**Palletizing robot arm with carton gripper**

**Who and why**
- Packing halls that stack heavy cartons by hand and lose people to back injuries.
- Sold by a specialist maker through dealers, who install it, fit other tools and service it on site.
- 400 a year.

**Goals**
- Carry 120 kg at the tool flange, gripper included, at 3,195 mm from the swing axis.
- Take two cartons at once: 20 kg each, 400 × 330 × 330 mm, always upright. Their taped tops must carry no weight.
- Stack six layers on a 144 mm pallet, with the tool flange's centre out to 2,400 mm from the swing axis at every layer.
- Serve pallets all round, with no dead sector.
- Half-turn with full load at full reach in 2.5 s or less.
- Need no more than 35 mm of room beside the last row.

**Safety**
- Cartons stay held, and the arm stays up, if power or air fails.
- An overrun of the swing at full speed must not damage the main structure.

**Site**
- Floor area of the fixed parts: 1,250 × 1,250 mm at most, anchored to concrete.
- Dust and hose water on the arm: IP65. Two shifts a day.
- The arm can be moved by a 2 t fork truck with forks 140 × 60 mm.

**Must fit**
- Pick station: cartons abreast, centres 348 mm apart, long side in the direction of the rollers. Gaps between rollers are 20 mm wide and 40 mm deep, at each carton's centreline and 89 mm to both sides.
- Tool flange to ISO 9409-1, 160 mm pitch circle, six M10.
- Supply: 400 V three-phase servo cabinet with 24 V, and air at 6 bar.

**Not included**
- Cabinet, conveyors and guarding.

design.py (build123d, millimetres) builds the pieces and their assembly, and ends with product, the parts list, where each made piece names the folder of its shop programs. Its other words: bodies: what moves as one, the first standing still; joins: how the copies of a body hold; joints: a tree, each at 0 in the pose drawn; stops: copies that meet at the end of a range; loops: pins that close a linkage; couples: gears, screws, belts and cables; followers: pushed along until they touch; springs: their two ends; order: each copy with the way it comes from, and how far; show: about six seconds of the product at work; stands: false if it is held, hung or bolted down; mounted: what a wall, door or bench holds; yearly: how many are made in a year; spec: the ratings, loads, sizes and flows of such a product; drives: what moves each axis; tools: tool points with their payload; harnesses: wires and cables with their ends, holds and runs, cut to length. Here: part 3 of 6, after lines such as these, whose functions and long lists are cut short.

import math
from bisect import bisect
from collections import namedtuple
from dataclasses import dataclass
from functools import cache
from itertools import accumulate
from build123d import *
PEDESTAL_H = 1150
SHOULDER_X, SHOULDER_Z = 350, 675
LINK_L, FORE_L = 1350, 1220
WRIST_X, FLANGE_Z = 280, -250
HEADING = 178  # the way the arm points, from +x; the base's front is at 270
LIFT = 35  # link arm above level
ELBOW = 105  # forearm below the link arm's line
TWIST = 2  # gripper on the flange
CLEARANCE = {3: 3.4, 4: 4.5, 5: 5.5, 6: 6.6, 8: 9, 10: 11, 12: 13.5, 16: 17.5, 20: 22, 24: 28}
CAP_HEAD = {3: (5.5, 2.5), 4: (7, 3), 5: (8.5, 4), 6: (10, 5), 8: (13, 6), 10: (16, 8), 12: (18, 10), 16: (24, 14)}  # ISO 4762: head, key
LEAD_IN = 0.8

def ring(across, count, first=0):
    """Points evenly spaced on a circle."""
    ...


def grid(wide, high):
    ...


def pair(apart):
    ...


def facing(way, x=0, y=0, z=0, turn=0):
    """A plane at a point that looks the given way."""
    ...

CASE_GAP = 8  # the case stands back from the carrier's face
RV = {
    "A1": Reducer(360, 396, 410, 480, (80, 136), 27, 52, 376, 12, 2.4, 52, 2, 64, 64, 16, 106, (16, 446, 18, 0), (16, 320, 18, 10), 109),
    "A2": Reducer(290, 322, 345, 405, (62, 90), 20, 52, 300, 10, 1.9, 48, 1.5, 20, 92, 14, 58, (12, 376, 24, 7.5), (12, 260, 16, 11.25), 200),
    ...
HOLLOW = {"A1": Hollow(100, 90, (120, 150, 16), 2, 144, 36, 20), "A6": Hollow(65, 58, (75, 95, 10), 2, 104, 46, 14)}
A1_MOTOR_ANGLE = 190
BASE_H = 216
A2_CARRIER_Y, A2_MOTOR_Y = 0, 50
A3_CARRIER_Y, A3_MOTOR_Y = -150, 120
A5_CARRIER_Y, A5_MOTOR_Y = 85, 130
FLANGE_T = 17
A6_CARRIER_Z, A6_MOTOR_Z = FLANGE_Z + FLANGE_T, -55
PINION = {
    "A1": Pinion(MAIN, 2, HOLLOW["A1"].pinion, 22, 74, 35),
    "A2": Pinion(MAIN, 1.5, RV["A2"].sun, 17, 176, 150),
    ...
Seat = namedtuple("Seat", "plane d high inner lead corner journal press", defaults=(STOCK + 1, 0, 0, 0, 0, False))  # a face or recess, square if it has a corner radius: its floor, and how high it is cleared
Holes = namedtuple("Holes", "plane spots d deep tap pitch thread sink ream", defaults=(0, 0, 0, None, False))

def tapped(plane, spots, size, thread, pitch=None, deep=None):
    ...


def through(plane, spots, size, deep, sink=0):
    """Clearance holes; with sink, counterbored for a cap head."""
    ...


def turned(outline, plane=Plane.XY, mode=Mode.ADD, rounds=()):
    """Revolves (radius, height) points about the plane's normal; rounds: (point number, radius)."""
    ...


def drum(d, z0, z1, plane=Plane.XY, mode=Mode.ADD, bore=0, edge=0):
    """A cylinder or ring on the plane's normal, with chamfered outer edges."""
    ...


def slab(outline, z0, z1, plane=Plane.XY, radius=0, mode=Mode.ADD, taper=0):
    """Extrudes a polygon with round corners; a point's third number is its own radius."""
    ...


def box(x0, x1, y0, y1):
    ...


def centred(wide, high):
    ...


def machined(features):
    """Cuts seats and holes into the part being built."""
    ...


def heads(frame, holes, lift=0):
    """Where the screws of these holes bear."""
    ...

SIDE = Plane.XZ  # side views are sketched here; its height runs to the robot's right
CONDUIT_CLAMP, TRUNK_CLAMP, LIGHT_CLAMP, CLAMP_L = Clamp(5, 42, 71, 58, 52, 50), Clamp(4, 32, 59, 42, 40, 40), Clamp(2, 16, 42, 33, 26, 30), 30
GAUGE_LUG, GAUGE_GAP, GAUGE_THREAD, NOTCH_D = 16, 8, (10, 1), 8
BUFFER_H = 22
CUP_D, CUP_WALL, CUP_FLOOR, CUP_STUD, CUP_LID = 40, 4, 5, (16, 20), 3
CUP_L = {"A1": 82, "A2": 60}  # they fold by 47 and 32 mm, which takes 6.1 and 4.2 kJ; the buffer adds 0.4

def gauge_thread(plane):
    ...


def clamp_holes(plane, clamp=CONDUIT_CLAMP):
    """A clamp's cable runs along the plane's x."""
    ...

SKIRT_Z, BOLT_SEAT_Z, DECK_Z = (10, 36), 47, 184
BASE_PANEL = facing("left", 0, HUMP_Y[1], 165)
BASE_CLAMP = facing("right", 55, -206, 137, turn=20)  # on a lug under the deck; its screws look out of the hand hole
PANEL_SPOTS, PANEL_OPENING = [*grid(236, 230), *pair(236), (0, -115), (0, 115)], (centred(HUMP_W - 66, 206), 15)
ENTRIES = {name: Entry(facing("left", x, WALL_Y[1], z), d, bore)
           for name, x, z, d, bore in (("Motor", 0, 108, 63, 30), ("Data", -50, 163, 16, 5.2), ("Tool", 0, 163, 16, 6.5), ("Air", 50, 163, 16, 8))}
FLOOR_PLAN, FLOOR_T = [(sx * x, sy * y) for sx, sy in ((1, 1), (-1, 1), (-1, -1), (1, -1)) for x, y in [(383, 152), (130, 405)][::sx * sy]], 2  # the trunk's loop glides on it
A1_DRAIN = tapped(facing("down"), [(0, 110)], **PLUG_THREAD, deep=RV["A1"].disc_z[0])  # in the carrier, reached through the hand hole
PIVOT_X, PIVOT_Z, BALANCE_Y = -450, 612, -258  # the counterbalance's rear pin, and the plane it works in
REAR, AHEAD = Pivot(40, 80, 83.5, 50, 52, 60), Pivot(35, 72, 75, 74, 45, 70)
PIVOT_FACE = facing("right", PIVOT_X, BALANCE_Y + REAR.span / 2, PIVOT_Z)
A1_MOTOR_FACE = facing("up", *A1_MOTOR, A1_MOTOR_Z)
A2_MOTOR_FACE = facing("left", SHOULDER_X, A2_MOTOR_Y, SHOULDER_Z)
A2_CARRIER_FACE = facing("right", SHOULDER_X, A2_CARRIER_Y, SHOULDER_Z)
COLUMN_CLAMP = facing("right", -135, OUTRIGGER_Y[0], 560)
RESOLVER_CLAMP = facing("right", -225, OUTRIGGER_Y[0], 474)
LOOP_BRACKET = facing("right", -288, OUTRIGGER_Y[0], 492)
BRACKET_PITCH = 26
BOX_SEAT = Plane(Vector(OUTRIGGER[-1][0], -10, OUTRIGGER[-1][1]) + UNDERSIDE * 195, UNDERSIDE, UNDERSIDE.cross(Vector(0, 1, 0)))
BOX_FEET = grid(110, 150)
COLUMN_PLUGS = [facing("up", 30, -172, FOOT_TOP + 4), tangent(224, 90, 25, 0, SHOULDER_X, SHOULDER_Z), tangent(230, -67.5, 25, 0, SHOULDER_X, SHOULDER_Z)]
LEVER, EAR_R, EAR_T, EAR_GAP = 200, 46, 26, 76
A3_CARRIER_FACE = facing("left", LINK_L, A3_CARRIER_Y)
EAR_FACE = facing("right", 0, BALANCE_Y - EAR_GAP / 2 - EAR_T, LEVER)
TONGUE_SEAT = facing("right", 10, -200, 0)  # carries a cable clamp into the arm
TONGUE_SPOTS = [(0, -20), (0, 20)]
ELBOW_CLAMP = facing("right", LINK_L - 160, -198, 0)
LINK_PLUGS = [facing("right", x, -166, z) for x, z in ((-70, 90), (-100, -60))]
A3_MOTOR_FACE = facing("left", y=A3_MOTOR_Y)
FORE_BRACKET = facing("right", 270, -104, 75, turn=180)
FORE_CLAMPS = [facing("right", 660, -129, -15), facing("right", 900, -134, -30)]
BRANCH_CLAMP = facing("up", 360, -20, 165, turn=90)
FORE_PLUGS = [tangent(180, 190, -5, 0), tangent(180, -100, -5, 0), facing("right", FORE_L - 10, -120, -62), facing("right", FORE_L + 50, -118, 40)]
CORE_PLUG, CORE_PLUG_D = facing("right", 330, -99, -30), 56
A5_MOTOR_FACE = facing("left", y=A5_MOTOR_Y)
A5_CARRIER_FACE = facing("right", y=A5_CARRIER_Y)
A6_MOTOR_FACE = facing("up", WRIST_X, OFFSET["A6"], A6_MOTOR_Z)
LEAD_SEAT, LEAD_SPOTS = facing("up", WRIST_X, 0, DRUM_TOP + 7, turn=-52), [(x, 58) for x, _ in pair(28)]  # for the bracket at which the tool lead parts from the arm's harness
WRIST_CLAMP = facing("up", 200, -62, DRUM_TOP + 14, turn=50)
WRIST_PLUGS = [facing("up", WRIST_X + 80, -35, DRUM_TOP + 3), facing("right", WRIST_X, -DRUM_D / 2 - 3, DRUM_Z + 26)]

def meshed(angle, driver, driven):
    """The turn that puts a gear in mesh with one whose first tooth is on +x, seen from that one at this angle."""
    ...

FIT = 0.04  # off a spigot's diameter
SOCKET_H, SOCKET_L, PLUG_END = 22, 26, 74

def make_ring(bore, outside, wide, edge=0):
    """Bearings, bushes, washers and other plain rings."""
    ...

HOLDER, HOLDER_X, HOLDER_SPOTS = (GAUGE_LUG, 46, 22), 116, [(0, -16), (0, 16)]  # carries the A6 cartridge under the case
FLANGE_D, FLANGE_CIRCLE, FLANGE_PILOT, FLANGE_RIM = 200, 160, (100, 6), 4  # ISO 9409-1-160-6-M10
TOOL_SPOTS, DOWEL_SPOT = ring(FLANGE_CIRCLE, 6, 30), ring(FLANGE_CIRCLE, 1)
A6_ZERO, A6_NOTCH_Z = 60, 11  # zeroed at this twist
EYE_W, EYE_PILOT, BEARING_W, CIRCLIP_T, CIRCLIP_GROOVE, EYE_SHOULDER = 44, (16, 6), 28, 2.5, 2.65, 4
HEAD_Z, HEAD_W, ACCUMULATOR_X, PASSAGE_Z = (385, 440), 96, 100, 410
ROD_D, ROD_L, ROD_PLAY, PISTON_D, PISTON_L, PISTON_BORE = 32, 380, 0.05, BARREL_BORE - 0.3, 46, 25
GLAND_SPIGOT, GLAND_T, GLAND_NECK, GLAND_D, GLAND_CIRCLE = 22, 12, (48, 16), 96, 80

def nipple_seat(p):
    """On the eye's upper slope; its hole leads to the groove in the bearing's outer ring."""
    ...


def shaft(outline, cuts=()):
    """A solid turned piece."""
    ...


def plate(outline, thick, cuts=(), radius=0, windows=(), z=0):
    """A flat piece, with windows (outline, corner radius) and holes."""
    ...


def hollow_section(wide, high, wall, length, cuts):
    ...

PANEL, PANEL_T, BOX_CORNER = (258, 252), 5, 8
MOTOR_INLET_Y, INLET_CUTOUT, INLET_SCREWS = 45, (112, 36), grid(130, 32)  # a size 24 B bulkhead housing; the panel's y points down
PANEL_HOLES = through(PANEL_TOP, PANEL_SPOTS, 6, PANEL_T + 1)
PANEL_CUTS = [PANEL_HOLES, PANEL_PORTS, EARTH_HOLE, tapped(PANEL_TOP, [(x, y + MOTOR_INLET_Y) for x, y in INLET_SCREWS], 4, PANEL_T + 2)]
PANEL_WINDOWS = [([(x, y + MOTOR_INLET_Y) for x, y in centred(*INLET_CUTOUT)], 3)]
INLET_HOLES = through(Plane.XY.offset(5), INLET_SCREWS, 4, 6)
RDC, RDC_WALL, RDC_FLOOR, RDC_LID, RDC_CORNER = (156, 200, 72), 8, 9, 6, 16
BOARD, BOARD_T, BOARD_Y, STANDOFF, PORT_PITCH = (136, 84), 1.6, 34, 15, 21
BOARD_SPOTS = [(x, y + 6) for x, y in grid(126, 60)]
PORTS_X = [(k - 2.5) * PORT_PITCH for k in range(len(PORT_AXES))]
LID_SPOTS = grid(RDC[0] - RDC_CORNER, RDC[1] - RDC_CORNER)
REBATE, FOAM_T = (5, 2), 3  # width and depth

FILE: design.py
def box_room(more=0):
    """The inside of the resolver box, clear of the lid's screws, or an outline so much outside it."""
    x, y, cut = RDC[0] / 2 - RDC_WALL + more, RDC[1] / 2 - RDC_WALL + more, 14 + more * (2 - math.sqrt(2))
    return [(sx * u, sy * v, 11 + more) for sx, sy in ((1, 1), (-1, 1), (-1, -1), (1, -1)) for u, v in [(x, y - cut), (x - cut, y)][::sx * sy]]


RDC_ROOM, RDC_REBATE, FOAM_PLAN = box_room(), box_room(REBATE[0]), box_room(REBATE[0] - 0.2)
RDC_FEET = through(Plane.XY.offset(RDC_FLOOR), BOX_FEET, 6, RDC_FLOOR + 1)
RDC_POSTS = tapped(Plane.XY.offset(RDC_FLOOR), [(x, y + BOARD_Y) for x, y in BOARD_SPOTS], 3, 7)
RDC_PORTS = tapped(facing("right", 0, -RDC[1] / 2, RDC_FLOOR + STANDOFF + 5), [(x, 0) for x in PORTS_X], 12, RDC_WALL + 4, 1.5)
RDC_CUTS = [RDC_FEET._replace(plane=facing("down")), RDC_PORTS, tapped(Plane.XY.offset(RDC[2]), LID_SPOTS, 5, 12),
            tapped(facing("down", turn=180), RDC_POSTS.spots, 3, RDC_FLOOR + 1)]
LID_HOLES = through(Plane.XY.offset(RDC_LID), LID_SPOTS, 5, RDC_LID + 1)
BOARD_HOLES = Holes(Plane.XY.offset(BOARD_T), BOARD_SPOTS, 3.2, 3)
CONTACT_WASHER = 6.1, 12, 1.2  # its teeth bond the box, and so the cables' screens, to the column
GASKET_T, GASKET_SHUT = 2, 1.6  # free, and screwed down


def resolver_nets(axis):
    """Three twisted pairs."""
    return [net + side for net in ("EXC", f"{axis}_SIN", f"{axis}_COS") for side in ("", "_RET")]


def data_nets():
    return ["+24V", "GND", "RS485_A", "RS485_B"]


BRACKET_T, BRACKET_R, BRACKET_W, BRACKET_DROP, BRACKET_TOP, BRACKET_REACH = 6, 8, 50, 40, 14, 205
BRACKET_HOLES = through(Plane.XY.offset(BRACKET_T), pair(BRACKET_PITCH), 8, BRACKET_T + 1)
BRACKET_CLAMP = Plane((0, BRACKET_T - BRACKET_DROP, BRACKET_REACH), (1, 0, 0), (0, 1, 0))
BRACKET_END = BRACKET_REACH + CONDUIT_CLAMP.wide / 2 + 0.5
TONGUE_REACH = 220
TONGUE_CLAMP = facing("up", TONGUE_REACH, 0, BRACKET_T)
TONGUE_PLAN = box(-20, TONGUE_REACH + 20, -35, 35)
TONGUE_CUTS = [through(Plane.XY.offset(BRACKET_T), TONGUE_SPOTS, 8, BRACKET_T + 1), clamp_holes(TONGUE_CLAMP)]
# The lead bracket lies over the bore of A6, and is drawn upside down. It carries the tool lead's socket and air elbow
LEAD_T, LEAD_LEG, LEAD_PLAN = 5, (12, -24, 110), box(-27, 27, -8, 70)  # the leg's width, place and length
LEAD_HOLES = through(facing("down", turn=180), LEAD_SPOTS, 6, LEAD_T + 1)
LEAD_PORTS = tapped(LEAD_HOLES.plane, [(x, 6) for x, _ in pair(26)], 16, LEAD_T + 3, 1.5)


def make_connector_panel():
    return plate(centred(*PANEL), PANEL_T, PANEL_CUTS, BOX_CORNER, PANEL_WINDOWS)


def make_panel_gasket():
    return plate(centred(*PANEL), GASKET_T, [PANEL_HOLES], BOX_CORNER, [PANEL_OPENING])


def make_motor_inlet():
    with BuildPart() as part:
        slab(centred(142, 44), 0, 5, radius=4)
        slab(centred(118, 43), 5, 29, radius=6)
        slab(centred(108, 33), -12, 0, radius=2)
        slab(centred(110, 35), 16, 29, radius=3, mode=Mode.SUBTRACT)
        machined([INLET_HOLES])
    return part.part


def make_panel_socket():
    with BuildPart() as part:
        turned([(0, -12), (10, -12), (10, 0), (11.5, 0), (11.5, 24), (9.5, 24), (9.5, 12), (0, 12)])
        hexagon(26, 0, 6)
    return part.part


def make_resolver_box():
    with BuildPart() as part:
        slab(centred(*RDC[:2]), 0, RDC[2], radius=BOX_CORNER)
        slab(RDC_ROOM, RDC_FLOOR, RDC[2], mode=Mode.SUBTRACT)
        slab(RDC_REBATE, RDC[2] - REBATE[1], RDC[2], mode=Mode.SUBTRACT)
        machined(RDC_CUTS)
    return part.part


def make_resolver_box_lid():
    return plate(centred(*RDC[:2]), RDC_LID, [LID_HOLES], BOX_CORNER)


def make_lid_gasket():
    return plate(FOAM_PLAN, FOAM_T, windows=[(RDC_ROOM, 0)])


def make_floor_gasket():
    """Seals the screw holes in the box's floor against the column."""
    return plate(centred(*RDC[:2]), GASKET_T, [RDC_FEET], BOX_CORNER)


def make_resolver_board():
    return plate(centred(*BOARD), BOARD_T, [BOARD_HOLES])


def angle_section(plane, corner, legs, thick, radius, wide):
    """A strip with one square bend. corner: its outer corner; legs: how far it runs along the plane's x and y."""
    (x, y), (a, b) = corner, legs
    u, v = math.copysign(thick, a), math.copysign(thick, b)
    slab([(x, y, radius + thick), (x + a, y), (x + a, y + v), (x + u, y + v, radius), (x + u, y + b), (x, y + b)], -wide / 2, wide / 2, plane)


def make_cable_bracket():
    with BuildPart() as part:
        angle_section(Plane.YZ, (-BRACKET_DROP, 0), (BRACKET_DROP + BRACKET_TOP, BRACKET_END), BRACKET_T, BRACKET_R, BRACKET_W)
        machined([BRACKET_HOLES, clamp_holes(BRACKET_CLAMP)])
    return part.part


def make_cable_tongue():
    return plate(TONGUE_PLAN, BRACKET_T, TONGUE_CUTS, BOX_CORNER)


def make_lead_bracket():
    wide, y, long = LEAD_LEG
    with BuildPart() as part:
        slab(LEAD_PLAN, 0, LEAD_T, radius=BOX_CORNER)
        angle_section(Plane.YZ, (y, 0), (-y, long), LEAD_T, LEAD_T, wide)
        machined([LEAD_HOLES, LEAD_PORTS])
    return part.part


def clamp_screws(c):
    return Holes(Plane.XY.offset(c.high), clamp_holes(Plane.XY, c).spots, CLEARANCE[6], c.high + 1, sink=(11, c.high - c.screw + 9))


def make_cable_clamp(c):
    """Its two halves are drawn shut, as one piece"""
    with BuildPart() as part:
        slab(box(-c.wide / 2, c.wide / 2, 0, c.high), -CLAMP_L / 2, CLAMP_L / 2, Plane.YZ, radius=2)
        turned([(0, -CLAMP_L / 2), (c.bore / 2 + 2, -CLAMP_L / 2), (c.bore / 2, 4 - CLAMP_L / 2), (c.bore / 2, CLAMP_L / 2 - 4), (c.bore / 2 + 2, CLAMP_L / 2), (0, CLAMP_L / 2)],
               facing("ahead", z=c.high / 2), Mode.SUBTRACT)
        machined([clamp_screws(c)])
    return part.part


# ---------------------------------------------------------------- small standard parts
def hexagon(flats, z0, z1, mode=Mode.ADD):
    slab(ring(flats / math.cos(math.pi / 6), 6), z0, z1, mode=mode)


@cache
def make_cap_screw(size, length):
    head, key = CAP_HEAD[size]
    with BuildPart() as part:
        turned([(0, -length), (size / 2 - 0.4, -length), (size / 2, 0.4 - length), (size / 2, 0), (head / 2, 0), (head / 2, 0.9 * size), (0.44 * head, size), (0, size)])
        hexagon(key, 0.45 * size, size, Mode.SUBTRACT)
    return part.part


def make_hex_bolt(size, length):
    with BuildPart() as part:
        drum(size, -length, 0)
        hexagon(1.5 * size, 0, 0.625 * size)
    return part.part


def make_nut(size, flats, high):
    with BuildPart() as part:
        hexagon(flats, 0, high)
        drum(size, 0, high, mode=Mode.SUBTRACT)
    return part.part


def make_set_screw(length):
    with BuildPart() as part:
        drum(8, -length, 0, edge=0.6)
        hexagon(4, -5, 0, Mode.SUBTRACT)
    return part.part


def make_cable_gland():
    with BuildPart() as part:
        turned([(0, -8), (6, -8), (6, 5.5), (8.3, 5.5), (8.3, 17), (6, 22), (0, 22)])
        hexagon(15, 0, 3.5)
        drum(5.2, -8, 22, mode=Mode.SUBTRACT)
    return part.part


def make_standoff():
    with BuildPart() as part:
        hexagon(5.5, 0, STANDOFF)
        drum(3, -6, 0)
        drum(3, STANDOFF - 7, STANDOFF, mode=Mode.SUBTRACT)
    return part.part


def make_oil_plug():
    """Seals in its thread, so its boss stays as cast; the 1:16 taper is left out"""
    with BuildPart() as part:
        drum(16, -8, 2, edge=0.8)
        hexagon(8, -3, 2, Mode.SUBTRACT)
    return part.part


def make_filling_coupling():
    with BuildPart() as part:
        turned([(0, -11), (8, -11), (8, 12), (10, 12), (10, 33), (9, 34), (0, 34)])
        hexagon(22, 0, 9)
    return part.part


def make_burst_disc():
    with BuildPart() as part:
        drum(16, -11, 0)
        hexagon(22, 0, 10)
        drum(6, 4, 10, mode=Mode.SUBTRACT)
    return part.part


def make_head_plug():
    with BuildPart() as part:
        turned([(0, -11), (8, -11), (8, 0), (10.5, 0), (10.5, 3.5), (9.5, 4.5), (0, 4.5)])
        hexagon(8, -3, 4.5, Mode.SUBTRACT)
    return part.part


CARTRIDGE_HEX, PROBE_THREAD = (14, 6), (12, 1)
CARTRIDGE_FOOT = [(4.3, -12), (5, -11.3), (5, -2), (4.2, -2), (4.2, 0)]
CARTRIDGE_TOP = [(5.3, 15), (6, 14.3), (6, 8), (5.2, 8), (5.2, CARTRIDGE_HEX[1])]
CARTRIDGE_BORES = [(7, 4), (5.5, -6), (3, -12)]  # diameter and floor: for the pin's collar, the spring and the pin
GAUGE_STROKE, GAUGE_SPRING = 6, dict(wire=0.5, outer=5, active_coils=9, free_length=19, fitted_length=16)
GAUGE_PIN = [(0.3, -16), (1.48, -14), (1.48, -12.7), (1.15, -12.7), (1.15, -12), (1.48, -12), (1.48, 10), (3.4, 10), (3.4, 14)]  # it meets the notch pin's land after 3 mm
NOTCH_PIN, NOTCH_DEEP = [(NOTCH_D / 2 - 0.4, -9), (NOTCH_D / 2 + 0.02, -8), (NOTCH_D / 2 + 0.02, 0), (6, 0), (6, 4), (5, 5)], 2
HOLDER_Z = FLANGE_T + CASE_GAP - HOLDER[2]
A6_GAUGE = facing("ahead", GAUGE_LUG / 2, 0, A6_NOTCH_Z - HOLDER_Z)
HOLDER_CUTS = [through(facing("down"), HOLDER_SPOTS, 5, HOLDER[2] + 1, sink=5.5), gauge_thread(A6_GAUGE)]


def make_zeroing_cartridge():
    with BuildPart() as part:
        turned([(0, CARTRIDGE_FOOT[0][1]), *CARTRIDGE_FOOT, *CARTRIDGE_TOP[::-1], (0, CARTRIDGE_TOP[0][1])])
        hexagon(CARTRIDGE_HEX[0], 0, CARTRIDGE_HEX[1])
        for d, floor in CARTRIDGE_BORES:
            drum(d, floor, CARTRIDGE_TOP[0][1], mode=Mode.SUBTRACT)
    return part.part


def make_gauge_pin():
    return shaft(GAUGE_PIN)


def make_gauge_spring():
    return make_ring(GAUGE_SPRING["outer"] - 2 * GAUGE_SPRING["wire"], GAUGE_SPRING["outer"], GAUGE_SPRING["fitted_length"])


def make_notch_pin():
    """Its notch runs along x."""
    top = NOTCH_PIN[-1][1]
    with BuildPart() as part:
        add(shaft(NOTCH_PIN))
        slab([(0, top - NOTCH_DEEP), (NOTCH_DEEP, top), (-NOTCH_DEEP, top)], -7, 7, Plane.YZ, mode=Mode.SUBTRACT)
    return part.part


def make_gauge_holder():
    return plate(centred(*HOLDER[:2]), HOLDER[2], HOLDER_CUTS)


def make_gauge_cap():
    with BuildPart() as part:
        drum(15, -6, 2, edge=0.5)
        drum(PROBE_THREAD[0], -6, 0, mode=Mode.SUBTRACT)
    return part.part


def make_core_plug():
    with BuildPart() as part:
        drum(CORE_PLUG_D + 2, -14, 0, edge=1)
        drum(CORE_PLUG_D - 8, -14, -4, mode=Mode.SUBTRACT)
    return part.part


def make_cable_entry(name):
    """The motor cables' five membranes are drawn as one"""
    _, d, bore = ENTRIES[name]
    with BuildPart() as part:
        turned([(bore / 2, 3), (d / 2 + 3, 3), (d / 2 + 3, 0), (d / 2 + 0.4, 0), (d / 2 + 0.4, -12), (d / 2 - 1, -14), (d / 2 - 3, -14), (bore / 2, -4)])
    return part.part


def make_buffer():
    with BuildPart() as part:
        turned([(0, -14), (5, -14), (5, 0), (20, 0), (20, 4), (17, BUFFER_H), (0, BUFFER_H)], rounds=[(5, 6)])
    return part.part


CUP_BORE = CUP_D - 2 * CUP_WALL
CUP_FOOT = [(CUP_STUD[0] / 2 - 1.5, -CUP_STUD[1]), (CUP_STUD[0] / 2, 1.5 - CUP_STUD[1]), (CUP_STUD[0] / 2, -4), (CUP_STUD[0] / 2 - 1.5, -4), (CUP_STUD[0] / 2 - 1.5, 0), (CUP_D / 2, 0)]
CUP_PLUG = [(9, -13), (9, -5), (CUP_BORE / 2 - 0.5, -5), (CUP_BORE / 2 + 0.03, -4), (CUP_BORE / 2 + 0.03, 0), (CUP_D / 2, 0), (CUP_D / 2, CUP_LID)]
CUP_PLUG_THREAD = tapped(facing("up", z=CUP_LID), [(0, 0)], 10, CUP_LID - CUP_PLUG[0][1])


def crush_cup(length):
    with BuildPart() as part:
        turned([(0, CUP_FOOT[0][1]), *CUP_FOOT, (CUP_D / 2, length), (CUP_BORE / 2, length), (CUP_BORE / 2, CUP_FLOOR), (0, CUP_FLOOR)])
    return part.part


def make_a1_crush_cup():
    return crush_cup(CUP_L["A1"])


def make_a2_crush_cup():
    return crush_cup(CUP_L["A2"])


def make_cup_plug():
    return shaft(CUP_PLUG, [CUP_PLUG_THREAD])


# ---------------------------------------------------------------- gripper: its origin is the tool flange, the fixed plates stand at +y
ADAPTER, ADAPTER_T, FRAME_CORNER, PLATE_CORNER = (330, 440), 20, 10, 4
CROSS_BEAM, CROSS_WALL, CROSS_Y = (60, 50, 720), 4, 190
DECK_PLAN, DECK_T = box(-355, 355, -630, 335), 10
DECK_TOP = -ADAPTER_T - CROSS_BEAM[0]
HANGER = 25, 30, 690
UNIT_X, RODS_APART, ROD_Z, GUIDE_D = 174, 250, -162, 25

PLATE_T, PLATE_Y, END_Y = 15, 270, -600  # outer faces of the fixed plates and the end plates
PLATE_TOP, PLATE_NECK, PLATE_BOTTOM, PLATE_HEAD_W, PLATE_W = DECK_TOP - DECK_T - HANGER[0], -206, -568, 344, 294
JAW_TOP = PLATE_TOP - 5
CARTON, PAD, PAD_T = (330, 400, 330), (280, 310), 5
JAW_Y = PLATE_Y - PLATE_T - 2 * PAD_T - CARTON[1]  # the jaw's inner face
GUIDE_L = PLATE_Y - END_Y - 2 * PLATE_T
UNITS = [Pos(x, 0, 0) for x in (UNIT_X, -UNIT_X)]
HANGER_Y = PLATE_Y - PLATE_T / 2, END_Y + PLATE_T / 2
HANGER_SPOTS = [(x, 0) for x in (-150, -60, 60, 150)]
HANGER_X = [unit + x for unit in (UNIT_X, -UNIT_X) for x, _ in HANGER_SPOTS]
BEAM_BOLTS_X = 140, 335
COIL_RING, COIL_ENDS = 350, (146, 124)
COIL_SPOTS = [ring(COIL_RING, 1, a)[0] for a in COIL_ENDS]
TWIN_APART = 26  # a hook's two hoses are coiled together: the one that shuts it, and the one that opens it
HOSE_TOPS = [(x + 115 + side, PLATE_Y + 31) for side, _ in pair(TWIN_APART) for x in (UNIT_X, -UNIT_X)]
VALVES_AT, JUNCTION_AT = (-305, -20), (255, CROSS_Y)
TOOL_CLAMP_X = 82  # on a tangent to the coil
TOOL_CLAMP = facing("down", TOOL_CLAMP_X, 140, DECK_TOP - DECK_T, turn=90)
# The tool lead's coil winds and unwinds with A6 in a cage under the adapter, which is shut round it once the gripper is screwed on
CAGE_SPOTS, CAGE_PILLAR, TRAY_D, TRAY_T = ring(210, 6, 15), (7, 12, 88), 228, 3
TRAY_Z = -ADAPTER_T - CAGE_PILLAR[2] - TRAY_T
TRAY_HOLES = through(facing("down"), [(x, -y) for x, y in CAGE_SPOTS], 6, TRAY_T + 1)

TOOL_HOLES = through(facing("down", z=-ADAPTER_T), TOOL_SPOTS, 10, ADAPTER_T + 1)
ADAPTER_HOLES = through(Plane.XY, grid(2 * BEAM_BOLTS_X[0], 2 * CROSS_Y), 10, ADAPTER_T + 1)
ADAPTER_BORE, ADAPTER_WINDOWS = 80, [(box(-72, 72, y - 30, y + 30), 15) for y in (-170, 170)]
ADAPTER_SEAT = Seat(facing("up", z=-FLANGE_PILOT[1]), FLANGE_PILOT[0], FLANGE_PILOT[1] + 1, ADAPTER_BORE, FLANGE_PILOT[1])
CENTRING_RING = ADAPTER_BORE, FLANGE_PILOT[0] - FIT, 2 * FLANGE_PILOT[1] - 0.2, LEAD_IN  # half in the flange's recess, half in the adapter's
ADAPTER_CUTS = [TOOL_HOLES, ADAPTER_HOLES, Holes(Plane.XY, [(0, 0)], ADAPTER_BORE, ADAPTER_T + 1), Holes(Plane.XY, DOWEL_SPOT, 10, 12, ream=True),
                tapped(Plane.XY, COIL_SPOTS, 20, ADAPTER_T + 3, 1.5), tapped(Plane.XY, CAGE_SPOTS, 6, ADAPTER_T + 2)]
SLEEVE_D, SLEEVE_L = 16, CROSS_BEAM[0] - CROSS_WALL  # stands on the beam's lower wall and takes the bolt's pull
CROSS_HOLES = through(facing("ahead", CROSS_BEAM[0] / 2), [(0, CROSS_BEAM[2] / 2 + way * x) for x in BEAM_BOLTS_X for way in (1, -1)], 10, CROSS_BEAM[0] + 1)
CROSS_CUTS = [CROSS_HOLES, CROSS_HOLES._replace(d=SLEEVE_D + 0.5, deep=CROSS_WALL + 1),
              tapped(facing("ahead", CROSS_BEAM[0] / 2), [(0, CROSS_BEAM[2] / 2 - JUNCTION_AT[0] + x) for x, _ in pair(124)], 4, CROSS_WALL + 2)]
DECK_FACE = Plane.XY.offset(DECK_TOP)
HANGER_HOLES = through(DECK_FACE, [(x, y) for y in HANGER_Y for x in HANGER_X], 8, DECK_T + 1)
VALVE_HOLES = through(Plane.XY.offset(25), grid(50, 150), 5, 26)
DECK_CUTS = [HANGER_HOLES, through(DECK_FACE, [spot for x in BEAM_BOLTS_X for spot in grid(2 * x, 2 * CROSS_Y)], 10, DECK_T + 1), clamp_holes(TOOL_CLAMP, LIGHT_CLAMP),
             tapped(DECK_FACE, [(VALVES_AT[0] + x, VALVES_AT[1] + y) for x, y in VALVE_HOLES.spots], 5, DECK_T + 2), tapped(DECK_FACE, HOSE_TOPS, 16, DECK_T + 3, 1.5)]
DECK_WINDOWS = [([(-255, -155), (300, -155), (300, 160), *[(TOOL_CLAMP_X + x, y) for x, y in ((40, 160), (40, 122), (-40, 122), (-40, 160))], (-255, 160)], 15),
                (box(-315, -20, -562, -228), 30), (box(20, 315, -562, -228), 30)]
HANGER_CUTS = [through(facing("ahead", HANGER[0] / 2), [(0, HANGER[2] / 2 + x) for x in HANGER_X], 8, HANGER[0] + 1)]

# the upright plates are drawn flat: x across, y as the gripper's z
PLATE_FACE = Plane.XY.offset(PLATE_T)
GUIDE_SPOTS = [(x, ROD_Z) for x, _ in pair(RODS_APART)]
BLOCK, BLOCK_T, BLOCK_SCREWS = 60, 25, grid(40, 40)
CYLINDER_E, CYLINDER_L, CYLINDER_SCREWS, CYLINDER_STROKE, CYLINDER_NOSE = 65, 306, grid(46.5, 46.5), 200, 37  # ISO 15552, bore 50
COUPLING_D, COUPLING_T, COUPLING_L = 60, 20, 32  # a floating coupling between rod and jaw leaves the jaw's tilt to the guide rods
COUPLING_THREADS = tapped(facing("down"), ring(48, 4, 45), 6, COUPLING_T)
CYLINDER_OUT = PLATE_Y - PLATE_T - JAW_Y - CYLINDER_L - CYLINDER_NOSE - COUPLING_L - 10
EDGE_THREADS = tapped(facing("left", 0, PLATE_TOP, PLATE_T / 2), HANGER_SPOTS, 8, 17, deep=19.5)
HOOK_Y, HOOK_Z, HOOK_W, HOOK_T, HOOK_SHAFT, HOOK_REACH = 14, -520, 190, 4, (12, 236), 58  # from the plate's outer face
# The hook shuts between the pick station's rollers. It opens in the air, while the pads hold the carton, and then stands 8 above the carton's bottom
HOOK_STROKE, HOOK_SWING, HOOK_CYLINDER_L = 50, 110, 241
HOOK_LEVER = HOOK_STROKE / 2 / math.sin(math.radians(HOOK_SWING / 2))
LEVER_PIN = ring(2 * HOOK_LEVER, 1, -HOOK_SWING / 2)[0]
HOOK_PIVOT_Z = HOOK_Z + LEVER_PIN[1] + HOOK_CYLINDER_L
HOOK_BEARING, HOOK_BEARINGS_APART = (20, 46, 25), HOOK_W + 21
BEARING_SLEEVE, SLEEVE_HEAD = (6.4, 9, HOOK_BEARING[2]), (14, 1)  # takes the screw's pull off the acetal
HOOK_BEARING_HOLES = Holes(Plane.XY.offset(HOOK_BEARING[2]), [(0, -15), (0, 15)], BEARING_SLEEVE[1] + 0.2, HOOK_BEARING[2] + 1)
HOOK_BEARING_CUTS = [HOOK_BEARING_HOLES, Holes(facing("ahead", HOOK_BEARING[0] / 2, 0, HOOK_Y), [(0, 0)], HOOK_SHAFT[0] + 0.2, HOOK_BEARING[0] + 1)]
CLEVIS_FOOT_HOLES = through(Plane.XY.offset(4), [(0, 22), (0, 38)], 6, 5)
BLOCK_HOLES = through(PLATE_FACE, [(x + u, y + v) for x, y in GUIDE_SPOTS for u, v in BLOCK_SCREWS], 6, PLATE_T + 1)
FIXED_CUTS = [EDGE_THREADS, BLOCK_HOLES, through(PLATE_FACE, [(x, ROD_Z + y) for x, y in CYLINDER_SCREWS], 8, PLATE_T + 1), Holes(PLATE_FACE, [(0, ROD_Z)], 40.4, PLATE_T + 1),
              tapped(PLATE_FACE, [*[(x, HOOK_Z + y) for x, _ in pair(HOOK_BEARINGS_APART) for _, y in HOOK_BEARING_HOLES.spots],
                                  *[(0, HOOK_PIVOT_Z + y) for _, y in CLEVIS_FOOT_HOLES.spots]], 6, PLATE_T + 2)]
BUSH_D, BUSH_L = 40, 59  # LMF25UU
BUSH_HOLES = through(Plane.XY.offset(8), ring(51, 4, 45), 5, 9)
COUPLING_HOLES = through(PLATE_FACE, [(x, ROD_Z + y) for x, y in COUPLING_THREADS.spots], 6, PLATE_T + 1)
JAW_CUTS = [Holes(PLATE_FACE, GUIDE_SPOTS, BUSH_D + 0.6, PLATE_T + 1), COUPLING_HOLES,
            through(PLATE_FACE, [(x + u, y + v) for x, y in GUIDE_SPOTS for u, v in BUSH_HOLES.spots], 5, PLATE_T + 1)]
JAW_WINDOWS = [(box(x - 50, x + 50, PLATE_BOTTOM + 45, PLATE_BOTTOM + 275), 15) for x, _ in pair(130)]  # keep the gripper under 80 kg
# 990 N on the pad, 244 below the rods, tilt a jaw with 242 N m: two bushes to a rod, 152 apart, take 800 N each. Housings
HOUSING_D, HOUSING_BORE, HOUSING_L = 65, 35, 180
HOUSING_SEAT = [(BUSH_D / 2 + LEAD_IN, 0), (BUSH_D / 2, LEAD_IN), (BUSH_D / 2, BUSH_L - 6)]
HOUSING_CUTS = [tapped(plane, BUSH_HOLES.spots, 5, 15) for plane in (facing("down"), facing("up", z=HOUSING_L))]
# Clamp collars on the guide rods, set to the carton, end a jaw's release after 10. A row is set down with the jaws toward the last one, 30 from it,
# and the hooks toward the free side
JAW_RELEASE, COLLAR, BUMPER_T = 10, (GUIDE_D, 45, 15), 8
COLLAR_HOLE = Holes(facing("left", 17.5, 8, COLLAR[2] / 2), [(0, 0)], CLEARANCE[6], 8)
COLLAR_THREAD = tapped(COLLAR_HOLE.plane.offset(-9), [(0, 0)], 6, 18)
END_HOLES = through(PLATE_FACE, GUIDE_SPOTS, 10, PLATE_T + 1)
END_PLAN, END_WINDOWS = box(-PLATE_HEAD_W / 2, PLATE_HEAD_W / 2, PLATE_NECK, PLATE_TOP), [(box(-100, 100, PLATE_NECK + 16, PLATE_TOP - 28), 15)]
BLOCK_SET_SCREW = tapped(facing("right", 0, -BLOCK / 2, BLOCK_T / 2), [(0, 0)], 8, 20)
BLOCK_CUTS = [Holes(Plane.XY.offset(BLOCK_T), [(0, 0)], GUIDE_D + 0.03, BLOCK_T + 2, ream=True), tapped(Plane.XY.offset(BLOCK_T), BLOCK_SCREWS, 6, BLOCK_T + 2), BLOCK_SET_SCREW]
GUIDE_THREAD = tapped(facing("down"), [(0, 0)], 10, 24)
PAD_PLAN = centred(CYLINDER_E + 3, CYLINDER_E + 3)
PAD_HOLES = through(PLATE_FACE, CYLINDER_SCREWS, 8, PLATE_T + 1)
HOOK_DROP = HOOK_Z - PLATE_BOTTOM + 3 + HOOK_T
FINGER_W, HOOK_STRIP, LEVER_T = 12, (-10, 6), 8  # three fingers on a strip, which is welded along the shaft
HOOK_GAPS = [(FINGER_W - HOOK_W / 2, -FINGER_W / 2), (FINGER_W / 2, HOOK_W / 2 - FINGER_W)]


def clamp_plan(top):
    head, neck = PLATE_HEAD_W / 2, PLATE_W / 2
    return [(-head, top), (-head, PLATE_NECK), (-neck, PLATE_NECK), (-neck, PLATE_BOTTOM), (neck, PLATE_BOTTOM), (neck, PLATE_NECK), (head, PLATE_NECK), (head, top)]


def make_adapter_plate():
    return plate(centred(*ADAPTER), ADAPTER_T, [*ADAPTER_CUTS, ADAPTER_SEAT], FRAME_CORNER, ADAPTER_WINDOWS, -ADAPTER_T)


def make_centring_ring():
    return make_ring(*CENTRING_RING)


def make_cage_pillar():
    return make_ring(*CAGE_PILLAR)


def make_cage_tray():
    with BuildPart() as part:
        drum(TRAY_D, 0, TRAY_T)
        machined([TRAY_HOLES])
    return part.part


def make_beam_plug():
    with BuildPart() as part:
        slab(centred(*CROSS_BEAM[:2]), 0, 3, radius=2 * CROSS_WALL)
        slab(centred(*[side - 2 * CROSS_WALL + 0.04 for side in CROSS_BEAM[:2]]), -12, 0, radius=CROSS_WALL)
    return part.part


def make_cross_beam():
    return hollow_section(*CROSS_BEAM[:2], CROSS_WALL, CROSS_BEAM[2], CROSS_CUTS)


def make_beam_sleeve():
    return make_ring(CLEARANCE[10], SLEEVE_D, SLEEVE_L)


def make_gripper_deck():
    return plate(DECK_PLAN, DECK_T, DECK_CUTS, FRAME_CORNER, DECK_WINDOWS, DECK_TOP - DECK_T)


def make_hanger_bar():
    return plate(centred(*HANGER[:2]), HANGER[2], HANGER_CUTS)


def make_fixed_plate():
    return plate(clamp_plan(PLATE_TOP), PLATE_T, FIXED_CUTS, PLATE_CORNER)


def make_jaw_plate():
    return plate(clamp_plan(JAW_TOP), PLATE_T, JAW_CUTS, PLATE_CORNER, JAW_WINDOWS)


def make_end_plate():
    return plate(END_PLAN, PLATE_T, [EDGE_THREADS, END_HOLES], PLATE_CORNER, END_WINDOWS)


def make_grip_pad():
    return plate(centred(*PAD), PAD_T, radius=FRAME_CORNER)


def make_rod_block():
    return plate(centred(BLOCK, BLOCK), BLOCK_T, BLOCK_CUTS)


def make_guide_rod():
    return shaft([(GUIDE_D / 2, 0), (GUIDE_D / 2, GUIDE_L)], [GUIDE_THREAD])


def make_cylinder_pad():
    return plate(PAD_PLAN, PLATE_T, [PAD_HOLES], PLATE_CORNER)


def make_hook():
    """Drawn about its shaft, which lies along x."""
    outer = -HOOK_SHAFT[0] / 2
    with BuildPart() as part:
        angle_section(Plane.YZ, (outer, -HOOK_DROP), (-HOOK_REACH, HOOK_DROP + HOOK_STRIP[1]), HOOK_T, HOOK_T, HOOK_W)
        for x0, x1 in HOOK_GAPS:
            slab(box(x0, x1, -2 * HOOK_DROP, HOOK_STRIP[0]), 0, 2 * HOOK_REACH, SIDE, radius=6, mode=Mode.SUBTRACT)
    return part.part


def make_hook_shaft():
    return shaft([(HOOK_SHAFT[0] / 2, -HOOK_SHAFT[1] / 2), (HOOK_SHAFT[0] / 2, HOOK_SHAFT[1] / 2)])


LEVER_PLAN = [(0, -5), (HOOK_LEVER + 10, -13, 9), (HOOK_LEVER + 10, 13, 9), (0, 5)]  # a saddle on the shaft
LEVER_CUTS = [Holes(Plane.XY.offset(LEVER_T / 2), [(0, 0)], HOOK_SHAFT[0], LEVER_T + 1), Holes(Plane.XY.offset(LEVER_T / 2), [(HOOK_LEVER, 0)], 10.2, LEVER_T + 1)]


def make_hook_lever():
    return plate(LEVER_PLAN, LEVER_T, LEVER_CUTS, z=-LEVER_T / 2)


def make_hook_bearing():
    return plate(centred(*HOOK_BEARING[:2]), HOOK_BEARING[2], HOOK_BEARING_CUTS)


def make_bearing_sleeve():
    bore, outside, long = BEARING_SLEEVE
    with BuildPart() as part:
        drum(outside, -long, 0, bore=bore)
        drum(SLEEVE_HEAD[0], 0, SLEEVE_HEAD[1], bore=bore)
    return part.part


def make_bush_housing():
    half = [(HOUSING_D / 2, 0), *HOUSING_SEAT, (HOUSING_BORE / 2, HOUSING_SEAT[-1][1])]
    with BuildPart() as part:
        turned([*half[::-1], *[(r, HOUSING_L - z) for r, z in half]])
        machined(HOUSING_CUTS)
    return part.part


def make_ball_bush():
    with BuildPart() as part:
        drum(BUSH_D - FIT, 8 - BUSH_L, 8, bore=GUIDE_D + 0.04, edge=0.5)
        drum(62, 0, 8, bore=30)
        machined([BUSH_HOLES])
    return part.part


def make_stop_collar():
    bore, outside, wide = COLLAR
    with BuildPart() as part:
        drum(outside, 0, wide, bore=bore, edge=0.6)
        slab(box(0, outside, -1, 1), 0, wide, mode=Mode.SUBTRACT)
        machined([Seat(COLLAR_HOLE.plane, 10.6, 20), COLLAR_HOLE, COLLAR_THREAD])
    return part.part


def make_coupling_flange():
    with BuildPart() as part:
        turned([(0, 0), (COUPLING_D / 2, 0), (COUPLING_D / 2, COUPLING_T - 1), (COUPLING_D / 2 - 1, COUPLING_T), (13.5, COUPLING_T), (13.5, 12), (18, 12), (18, 3), (0, 3)])
        machined([COUPLING_THREADS])
    return part.part


def make_coupling_socket():
    """Its crowned head floats and rocks in the flange."""
    with BuildPart() as part:
        turned([(0, 3), (3, 3), (16, 4.5), (16, 11.6), (14.5, 11.95), (11.5, 11.95), (11.5, COUPLING_L), (0, COUPLING_L)])
        hexagon(24, COUPLING_T + 2, COUPLING_L)
        drum(16, 7, COUPLING_L, mode=Mode.SUBTRACT)
    return part.part


CYLINDER_THREAD = 13.16, 1.337  # G1/4 to ISO 228-1, the port of ISO 15552 at bore 50
CYLINDER_PORTS = tapped(facing("back", -CYLINDER_E / 2), [(0, -z) for z in (16, CYLINDER_L - 16)], CYLINDER_THREAD[0], 11, CYLINDER_THREAD[1], 12)
CYLINDER_CUTS = [tapped(facing("down"), CYLINDER_SCREWS, 8, 18), CYLINDER_PORTS]


def make_clamp_cylinder():
    with BuildPart() as part:
        slab(centred(CYLINDER_E - 4, CYLINDER_E - 4), 0, CYLINDER_L, radius=12)
        for z in (0, CYLINDER_L - 33):
            slab(centred(CYLINDER_E, CYLINDER_E), z, z + 33, radius=5)
        drum(40, -4, CYLINDER_L + 26, edge=1)
        drum(50, 38, 68 + CYLINDER_STROKE, mode=Mode.SUBTRACT)
        drum(20.06, 60, CYLINDER_L + 30, mode=Mode.SUBTRACT)
        machined(CYLINDER_CUTS)
    return part.part


def make_clamp_cylinder_rod():
    shoulder = CYLINDER_L + CYLINDER_NOSE
    return shaft([(24.96, 38), (24.96, 68), (10, 68), (10, shoulder), (8, shoulder), (8, shoulder + 32)])


HOOK_PORTS = tapped(facing("ahead", 19), [(0, 28), (0, 115)], 10, 7, 1, 7.5)


def make_hook_cylinder():
    """Bore 32; air at the rear port shuts the hook. A sprung pin in the front cover then locks the rod, until air at the front port lifts it. Its pivot lies along x."""
    with BuildPart() as part:
        turned([(0, 12), (19, 12), (19, 38), (17, 38), (17, 104), (19, 104), (19, 126), (13, 126), (13, 148), (6.03, 148), (6.03, 100), (16, 100), (16, 34), (0, 34)])
        slab([(-11, 13), (-11, -11, 10), (11, -11, 10), (11, 13)], -8, 8, Plane.YZ)
        drum(8.06, -9, 9, Plane.YZ, Mode.SUBTRACT)
        drum(15, 12, 27, facing("back", z=HOOK_PORTS.spots[1][1]), edge=1)  # cap of the lock
        for _, z in HOOK_PORTS.spots:
            drum(10, 12, 20, facing("ahead", z=z), Mode.SUBTRACT)
    return part.part


def make_hook_cylinder_rod():
    """With its fork head, drawn about the fork's pin."""
    with BuildPart() as part:
        turned([(0, -157), (15.96, -157), (15.96, -141), (6, -141), (6, -40), (9, -40), (9, -29), (0, -29)])
        slab([(-10, -30), (10, -30), (10, 11, 9), (-10, 11, 9)], -10, 10, Plane.YZ)
        slab(centred(LEVER_T + 1, 30), -26, 15, mode=Mode.SUBTRACT)
        drum(10.04, -11, 11, Plane.YZ, Mode.SUBTRACT)
    return part.part


def make_clevis_foot():
    high = HOOK_Y + LEVER_PIN[0]
    with BuildPart() as part:
        slab([(-12, 0), (46, 0), (46, 4), (14, 4), (9, high + 9, 8), (-9, high + 9, 8)], -12.5, 12.5, Plane.YZ)
        slab(centred(16.2, 40), 4, high + 10, mode=Mode.SUBTRACT)
        drum(8.04, -13, 13, facing("ahead", z=high), Mode.SUBTRACT)
        machined([CLEVIS_FOOT_HOLES])
    return part.part


def make_clevis_pin(d, grip):
    """Headed, with a groove for its clip."""
    half = grip / 2
    return shaft([(d / 2 + 2, -half - 3), (d / 2 + 2, -half), (d / 2, -half), (d / 2, half + 0.1), (3, half + 0.1), (3, half + 0.85), (d / 2, half + 0.85), (d / 2, half + 3)])


def make_e_clip(groove, outside, thick):
    with BuildPart() as part:
        drum(outside, 0, thick, bore=groove)
        slab(box(0, outside, -0.43 * groove, 0.43 * groove), 0, thick, mode=Mode.SUBTRACT)
    return part.part


FITTING_L, CYLINDER_FITTING_DEEP = 18, 8


def make_push_in_fitting(thread=10, deep=6, flats=14):
    with BuildPart() as part:
        turned([(2, -deep), (thread / 2, -deep), (thread / 2, 0), (6.5, 0), (6.5, FITTING_L), (2, FITTING_L)])
        hexagon(flats, 0, 7)
        drum(4, 0, 8, mode=Mode.SUBTRACT)
    return part.part


def make_cylinder_fitting():
    return make_push_in_fitting(CYLINDER_THREAD[0], CYLINDER_FITTING_DEEP, 17)


UNION = -28, 12  # ends of a bulkhead union


def make_bulkhead_union(hose):
    with BuildPart() as part:
        hexagon(hose + 12, 0, 6)
        drum(hose + 8, *UNION)
        drum(hose, -6, UNION[1], mode=Mode.SUBTRACT)
        drum(5, *UNION, mode=Mode.SUBTRACT)
    return part.part


ELBOW_H, ELBOW_L, SOCKET_TAIL = 20, 20, -26


def make_wrist_elbow():
    with BuildPart() as part:
        hexagon(20, 0, 6)
        drum(16, UNION[0], 0)
        drum(12, 6, ELBOW_H)
        drum(14, -7, ELBOW_L, facing("ahead", z=ELBOW_H), edge=1)
        drum(5, UNION[0], ELBOW_H, mode=Mode.SUBTRACT)
        drum(6, -3, ELBOW_L, facing("ahead", z=ELBOW_H), Mode.SUBTRACT)
    return part.part


def make_wrist_socket():
    with BuildPart() as part:
        turned([(0, SOCKET_TAIL), (5, SOCKET_TAIL), (6.5, -10), (8, -10), (8, 0), (6, 0), (6, 14), (0, 14)])
        hexagon(19, 0, 4)
    return part.part


VALVES_Y = -45, -15, 15, 45  # the two clamps and the two hooks
VALVE_PORTS = tapped(Plane.XY.offset(66), [(x, y) for y in VALVES_Y for x in (-12, 12)], 10, 8, 1, 9)
VALVE_INLET = tapped(facing("left", 0, 85, 13), [(0, 0)], 10, 8, 1, 9)
VALVE_SOCKET = facing("ahead", 48, -66, 13)
THROTTLE_X, THROTTLE_D, THROTTLE_H = 27, 7, 4  # a one-way throttle beside each port meters the cylinder's air out, and sets the speed of jaw or hook


def make_valve_block():
    with BuildPart() as part:
        slab(centred(72, 170), 0, 25, radius=3)
        for y in VALVES_Y:
            slab(box(-34, 34, y - 14, y + 14), 25, 66, radius=2)
            for way in (1, -1):  # a solenoid at each end: the spool stays where the last pulse put it
                slab(box(way * 34, way * 58, y - 11, y + 11), 31, 62, radius=3)
                needle = VALVE_PORTS.plane.shift_origin((way * THROTTLE_X, y, VALVE_PORTS.plane.origin.Z))
                drum(THROTTLE_D, 0, THROTTLE_H, needle)
                slab(centred(THROTTLE_D + 1, 1), THROTTLE_H / 2, THROTTLE_H, needle, mode=Mode.SUBTRACT)
        drum(12, -13, 0, VALVE_SOCKET)
        machined([VALVE_HOLES, VALVE_PORTS, VALVE_INLET])
    return part.part


JUNCTION_HOLES = through(Plane.XY.offset(4), pair(124), 4, 5)
JUNCTION_SOCKETS = [facing("right", x, -52, 30) for x in (-39, -13, 13, 39)]


def make_junction_box():
    with BuildPart() as part:
        slab(centred(108, 80), 0, 56, radius=6)
        slab(centred(110, 82), 56, 70, radius=7)
        fillet(part.edges().group_by(Axis.Z)[-1], 3)
        slab(centred(136, 20), 0, 4, radius=5)
        for plane in JUNCTION_SOCKETS:
            drum(12, -13, 0, plane)
        machined([JUNCTION_HOLES])
    return part.part


CLIP_Z = 8  # the hose above the clip's foot


def make_adhesive_clip(bore):
    with BuildPart() as part:
        slab(centred(20, 20), 0, 3, radius=2)
        drum(12, -6, 6, facing("ahead", z=CLIP_Z), bore=bore)
        slab(centred(14, bore / 2), CLIP_Z, 2 * CLIP_Z, mode=Mode.SUBTRACT)
    return part.part


def make_reed_switch():
    return plate(centred(6, 30), 5, radius=1)


def hose(points, ways, d):
    """Its bore is left out"""
    with BuildPart() as part:
        curve, count = Edge.make_spline([Vector(p) for p in points], [Vector(way) for way in ways]), len(points) // 6
        with BuildSketch(Plane(points[0], z_dir=ways[0])):
            Circle(d / 2)
        sweep(path=Wire([curve.trim(k / count, (k + 1) / count) for k in range(count)]))
    return part.part


def make_wrist_coil(turns=26, radius=27, high=42):
    """The spiral air hose that lies round the wrist."""
    (x0, y0), (x1, y1) = COIL_SPOTS
    points = [(x0, y0, z) for z in (-5, 5, 15, 25)]
    for k in range(1, 6 * turns + 3):
        coil = k * math.pi / 3
        swell = min(k / 3, (6 * turns + 3 - k) / 3, 1)
        (x, y), = ring(COIL_RING + 2 * radius * swell * math.cos(coil), 1, COIL_ENDS[0] + (360 + COIL_ENDS[1] - COIL_ENDS[0]) * k / (6 * turns + 3))
        points.append((x, y, high + radius * math.sin(coil)))
    return hose(points + [(x1, y1, z) for z in (25, 15, 5, -5)], [(0, 0, 1), (0, 0, -1)], 12)


HOOK_COIL_END = -28, 0, -198


def make_hook_coil(side, turns=5, radius=17):
    """Hangs from its union, leaning toward the hook's cylinder, and is wound between the turns of its twin on that side."""
    points, count, middle = [(0, 0, z) for z in (5, -3, -11, -19)], 6 * turns, side * TWIN_APART / 2
    for k in range(count + 1):
        swell = min(k / 2, (count - k) / 2, 1)
        (x, y), = ring(-side * (TWIN_APART + (2 * radius - TWIN_APART) * swell), 1, 60 * k + 15 * (1 - 2 * k / count))
        points.append((middle + HOOK_COIL_END[0] * (k / count) ** 2 + x, y, -32 + (HOOK_COIL_END[2] + 62) * k / count))
    return hose(points + [(HOOK_COIL_END[0], 0, HOOK_COIL_END[2] + z) for z in (16, 8, 0)], [(0, 0, -1)] * 2, 8)


def make_carton():
    with BuildPart() as part:
        Box(*CARTON, align=(Align.CENTER, Align.MAX, Align.MIN))
        fillet(part.edges(), 4)
    return part.part


# ---------------------------------------------------------------- where everything stands
BASE = Pos(0, 0, PEDESTAL_H)
COL = BASE * Rot(0, 0, HEADING)
LINK = COL * Pos(SHOULDER_X, 0, SHOULDER_Z) * Rot(0, -LIFT, 0)
FORE = LINK * Pos(LINK_L, 0, 0) * Rot(0, ELBOW, 0)
WRIST = FORE * Pos(FORE_L, 0, 0) * Rot(0, LIFT - ELBOW, 0)
TOOL = WRIST * Pos(WRIST_X, 0, FLANGE_Z) * Rot(0, 0, TWIST)
FLIP = Rot(180, 0, 0)


def on(frame, *planes):
    return [frame * plane.location for plane in planes]


def up(z):
    return Pos(0, 0, z)


CARRIER = {"A1": BASE * up(BASE_H), "A2": COL * A2_CARRIER_FACE.location, "A3": LINK * A3_CARRIER_FACE.location, "A5": WRIST * A5_CARRIER_FACE.location, "A6": TOOL * up(FLANGE_T)}
CASE = {"A1": COL * up(BASE_H), "A2": LINK * facing("right", y=A2_CARRIER_Y).location, "A3": FORE * facing("left", y=A3_CARRIER_Y).location,
        "A5": FORE * facing("right", FORE_L, A5_CARRIER_Y).location, "A6": WRIST * Pos(WRIST_X, 0, A6_CARRIER_Z)}
SEAT = {"A1": COL * A1_MOTOR_FACE.location, "A2": COL * A2_MOTOR_FACE.location, "A3": FORE * A3_MOTOR_FACE.location, "A5": WRIST * A5_MOTOR_FACE.location, "A6": WRIST * A6_MOTOR_FACE.location}
MOTOR = {axis: SEAT[axis] * Rot(0, 0, turn) for axis, turn in zip(RV, (0, 180, 0, -90, 180))}
ROTOR = SEAT | {axis: SEAT[axis] * Rot(0, 0, -turn) * meshed(angle + turn, HOLLOW[axis].wheel, HOLLOW[axis].pinion)
                for axis, angle, turn in (("A1", A1_MOTOR_ANGLE, HEADING), ("A6", 90, -TWIST))}
SWIVELS = {"A1": (-135, -90), "A2": (0, 0), "A3": (-20, -20), "A5": (90, 75), "A6": (0, 0)}  # of the power and the resolver socket
SOCKETS = {axis: [MOTOR[axis] * place * Rot(0, 0, swivel) for place, swivel in zip(PINION[axis].motor.sockets, SWIVELS[axis])] for axis in RV}
PLUGS = {axis: [place * Pos(SOCKET_L, 0, SOCKET_H) * Rot(0, 90, 0) for place in SOCKETS[axis]] for axis in RV}
MAIN_AXES, WRIST_AXES = ("A1", "A2", "A3"), ("A5", "A6")
CRANKS = {axis: [CARRIER[axis] * Pos(x, y) for x, y in ring(rv.crank_circle, 3)] for axis, rv in RV.items()}
DISCS = {axis: [CARRIER[axis] * Pos(0, way * rv.throw, z + rv.disc / 2) * Rot(90 - 90 * way, 0, 0) for z, way in zip(rv.disc_z, (1, -1))] for axis, rv in RV.items()}


def balancer(lift):
    """Length between the counterbalance's pins, and its slope."""
    (x, z), = ring(2 * LEVER, 1, lift + 90)
    x, z = x + SHOULDER_X - PIVOT_X, z + SHOULDER_Z - PIVOT_Z
    return math.hypot(x, z), math.degrees(math.atan2(z, x))


BALANCER_L, BALANCER_SLOPE = balancer(LIFT)
BARREL = COL * Pos(PIVOT_X, BALANCE_Y, PIVOT_Z) * Rot(0, 90 - BALANCER_SLOPE, 0)
EYES = [BARREL * Plane((0, 0, z), (0, 0, way), (0, -1, 0)).location for z, way in ((0, 1), (BALANCER_L, -1))]
PIVOTS = dict(zip((REAR, AHEAD), EYES))
SPACERS = {p: [place * side * up(BEARING_W / 2) for side in (Pos(), FLIP)] for p, place in PIVOTS.items()}
NIPPLES = [place * nipple_seat(p).location for p, place in PIVOTS.items()]
ROD_AT, GLAND_AT = BARREL * up(BALANCER_L - AHEAD.reach - ROD_L), BARREL * up(HEAD_Z[1])
BELLOWS_L = BALANCER_L - AHEAD.reach - HEAD_Z[1] - GLAND_T
REAR_PIN_AT, FRONT_PIN_AT = COL * PIVOT_FACE.offset(REAR.span).location, LINK * EAR_FACE.location
PANEL_AT, RDC_AT = BASE * BASE_PANEL.offset(GASKET_SHUT).location, COL * BOX_SEAT.offset(GASKET_SHUT).location
INLET_AT, BOARD_AT, LID_AT = PANEL_AT * Pos(0, MOTOR_INLET_Y, PANEL_T), RDC_AT * Pos(0, BOARD_Y, RDC_FLOOR + STANDOFF), RDC_AT * up(RDC[2])
BRACKETS = [COL * LOOP_BRACKET.location, FORE * FORE_BRACKET.location]
TONGUE_AT = LINK * TONGUE_SEAT.location
CLAMPS = {  # size, and where they stand
    "Trunk clamp": (TRUNK_CLAMP, [*on(BASE, BASE_CLAMP), *on(COL, COLUMN_CLAMP)]),
    "Arm clamp": (CONDUIT_CLAMP, [*on(BRACKETS[0], BRACKET_CLAMP), *on(TONGUE_AT, TONGUE_CLAMP), *on(LINK, ELBOW_CLAMP), *on(BRACKETS[1], BRACKET_CLAMP)]),
    "Forearm clamp": (CONDUIT_CLAMP, [*on(FORE, *FORE_CLAMPS), *on(WRIST, WRIST_CLAMP)]),
    "Branch clamp": (LIGHT_CLAMP, [*on(FORE, BRANCH_CLAMP), *on(TOOL, TOOL_CLAMP), *on(COL, RESOLVER_CLAMP)]),
}
OIL_PLUGS = [*on(COL, *COLUMN_PLUGS), *on(LINK, *LINK_PLUGS), *on(FORE, *FORE_PLUGS), *on(WRIST, *WRIST_PLUGS), *heads(CARRIER["A1"], A1_DRAIN)]
HOLDER_AT, FLOOR_AT, TRAY_AT = WRIST * Pos(WRIST_X + HOLDER_X, 0, FLANGE_Z + HOLDER_Z), BASE * up(SKIRT_Z[0] - FLOOR_T), TOOL * up(TRAY_Z)
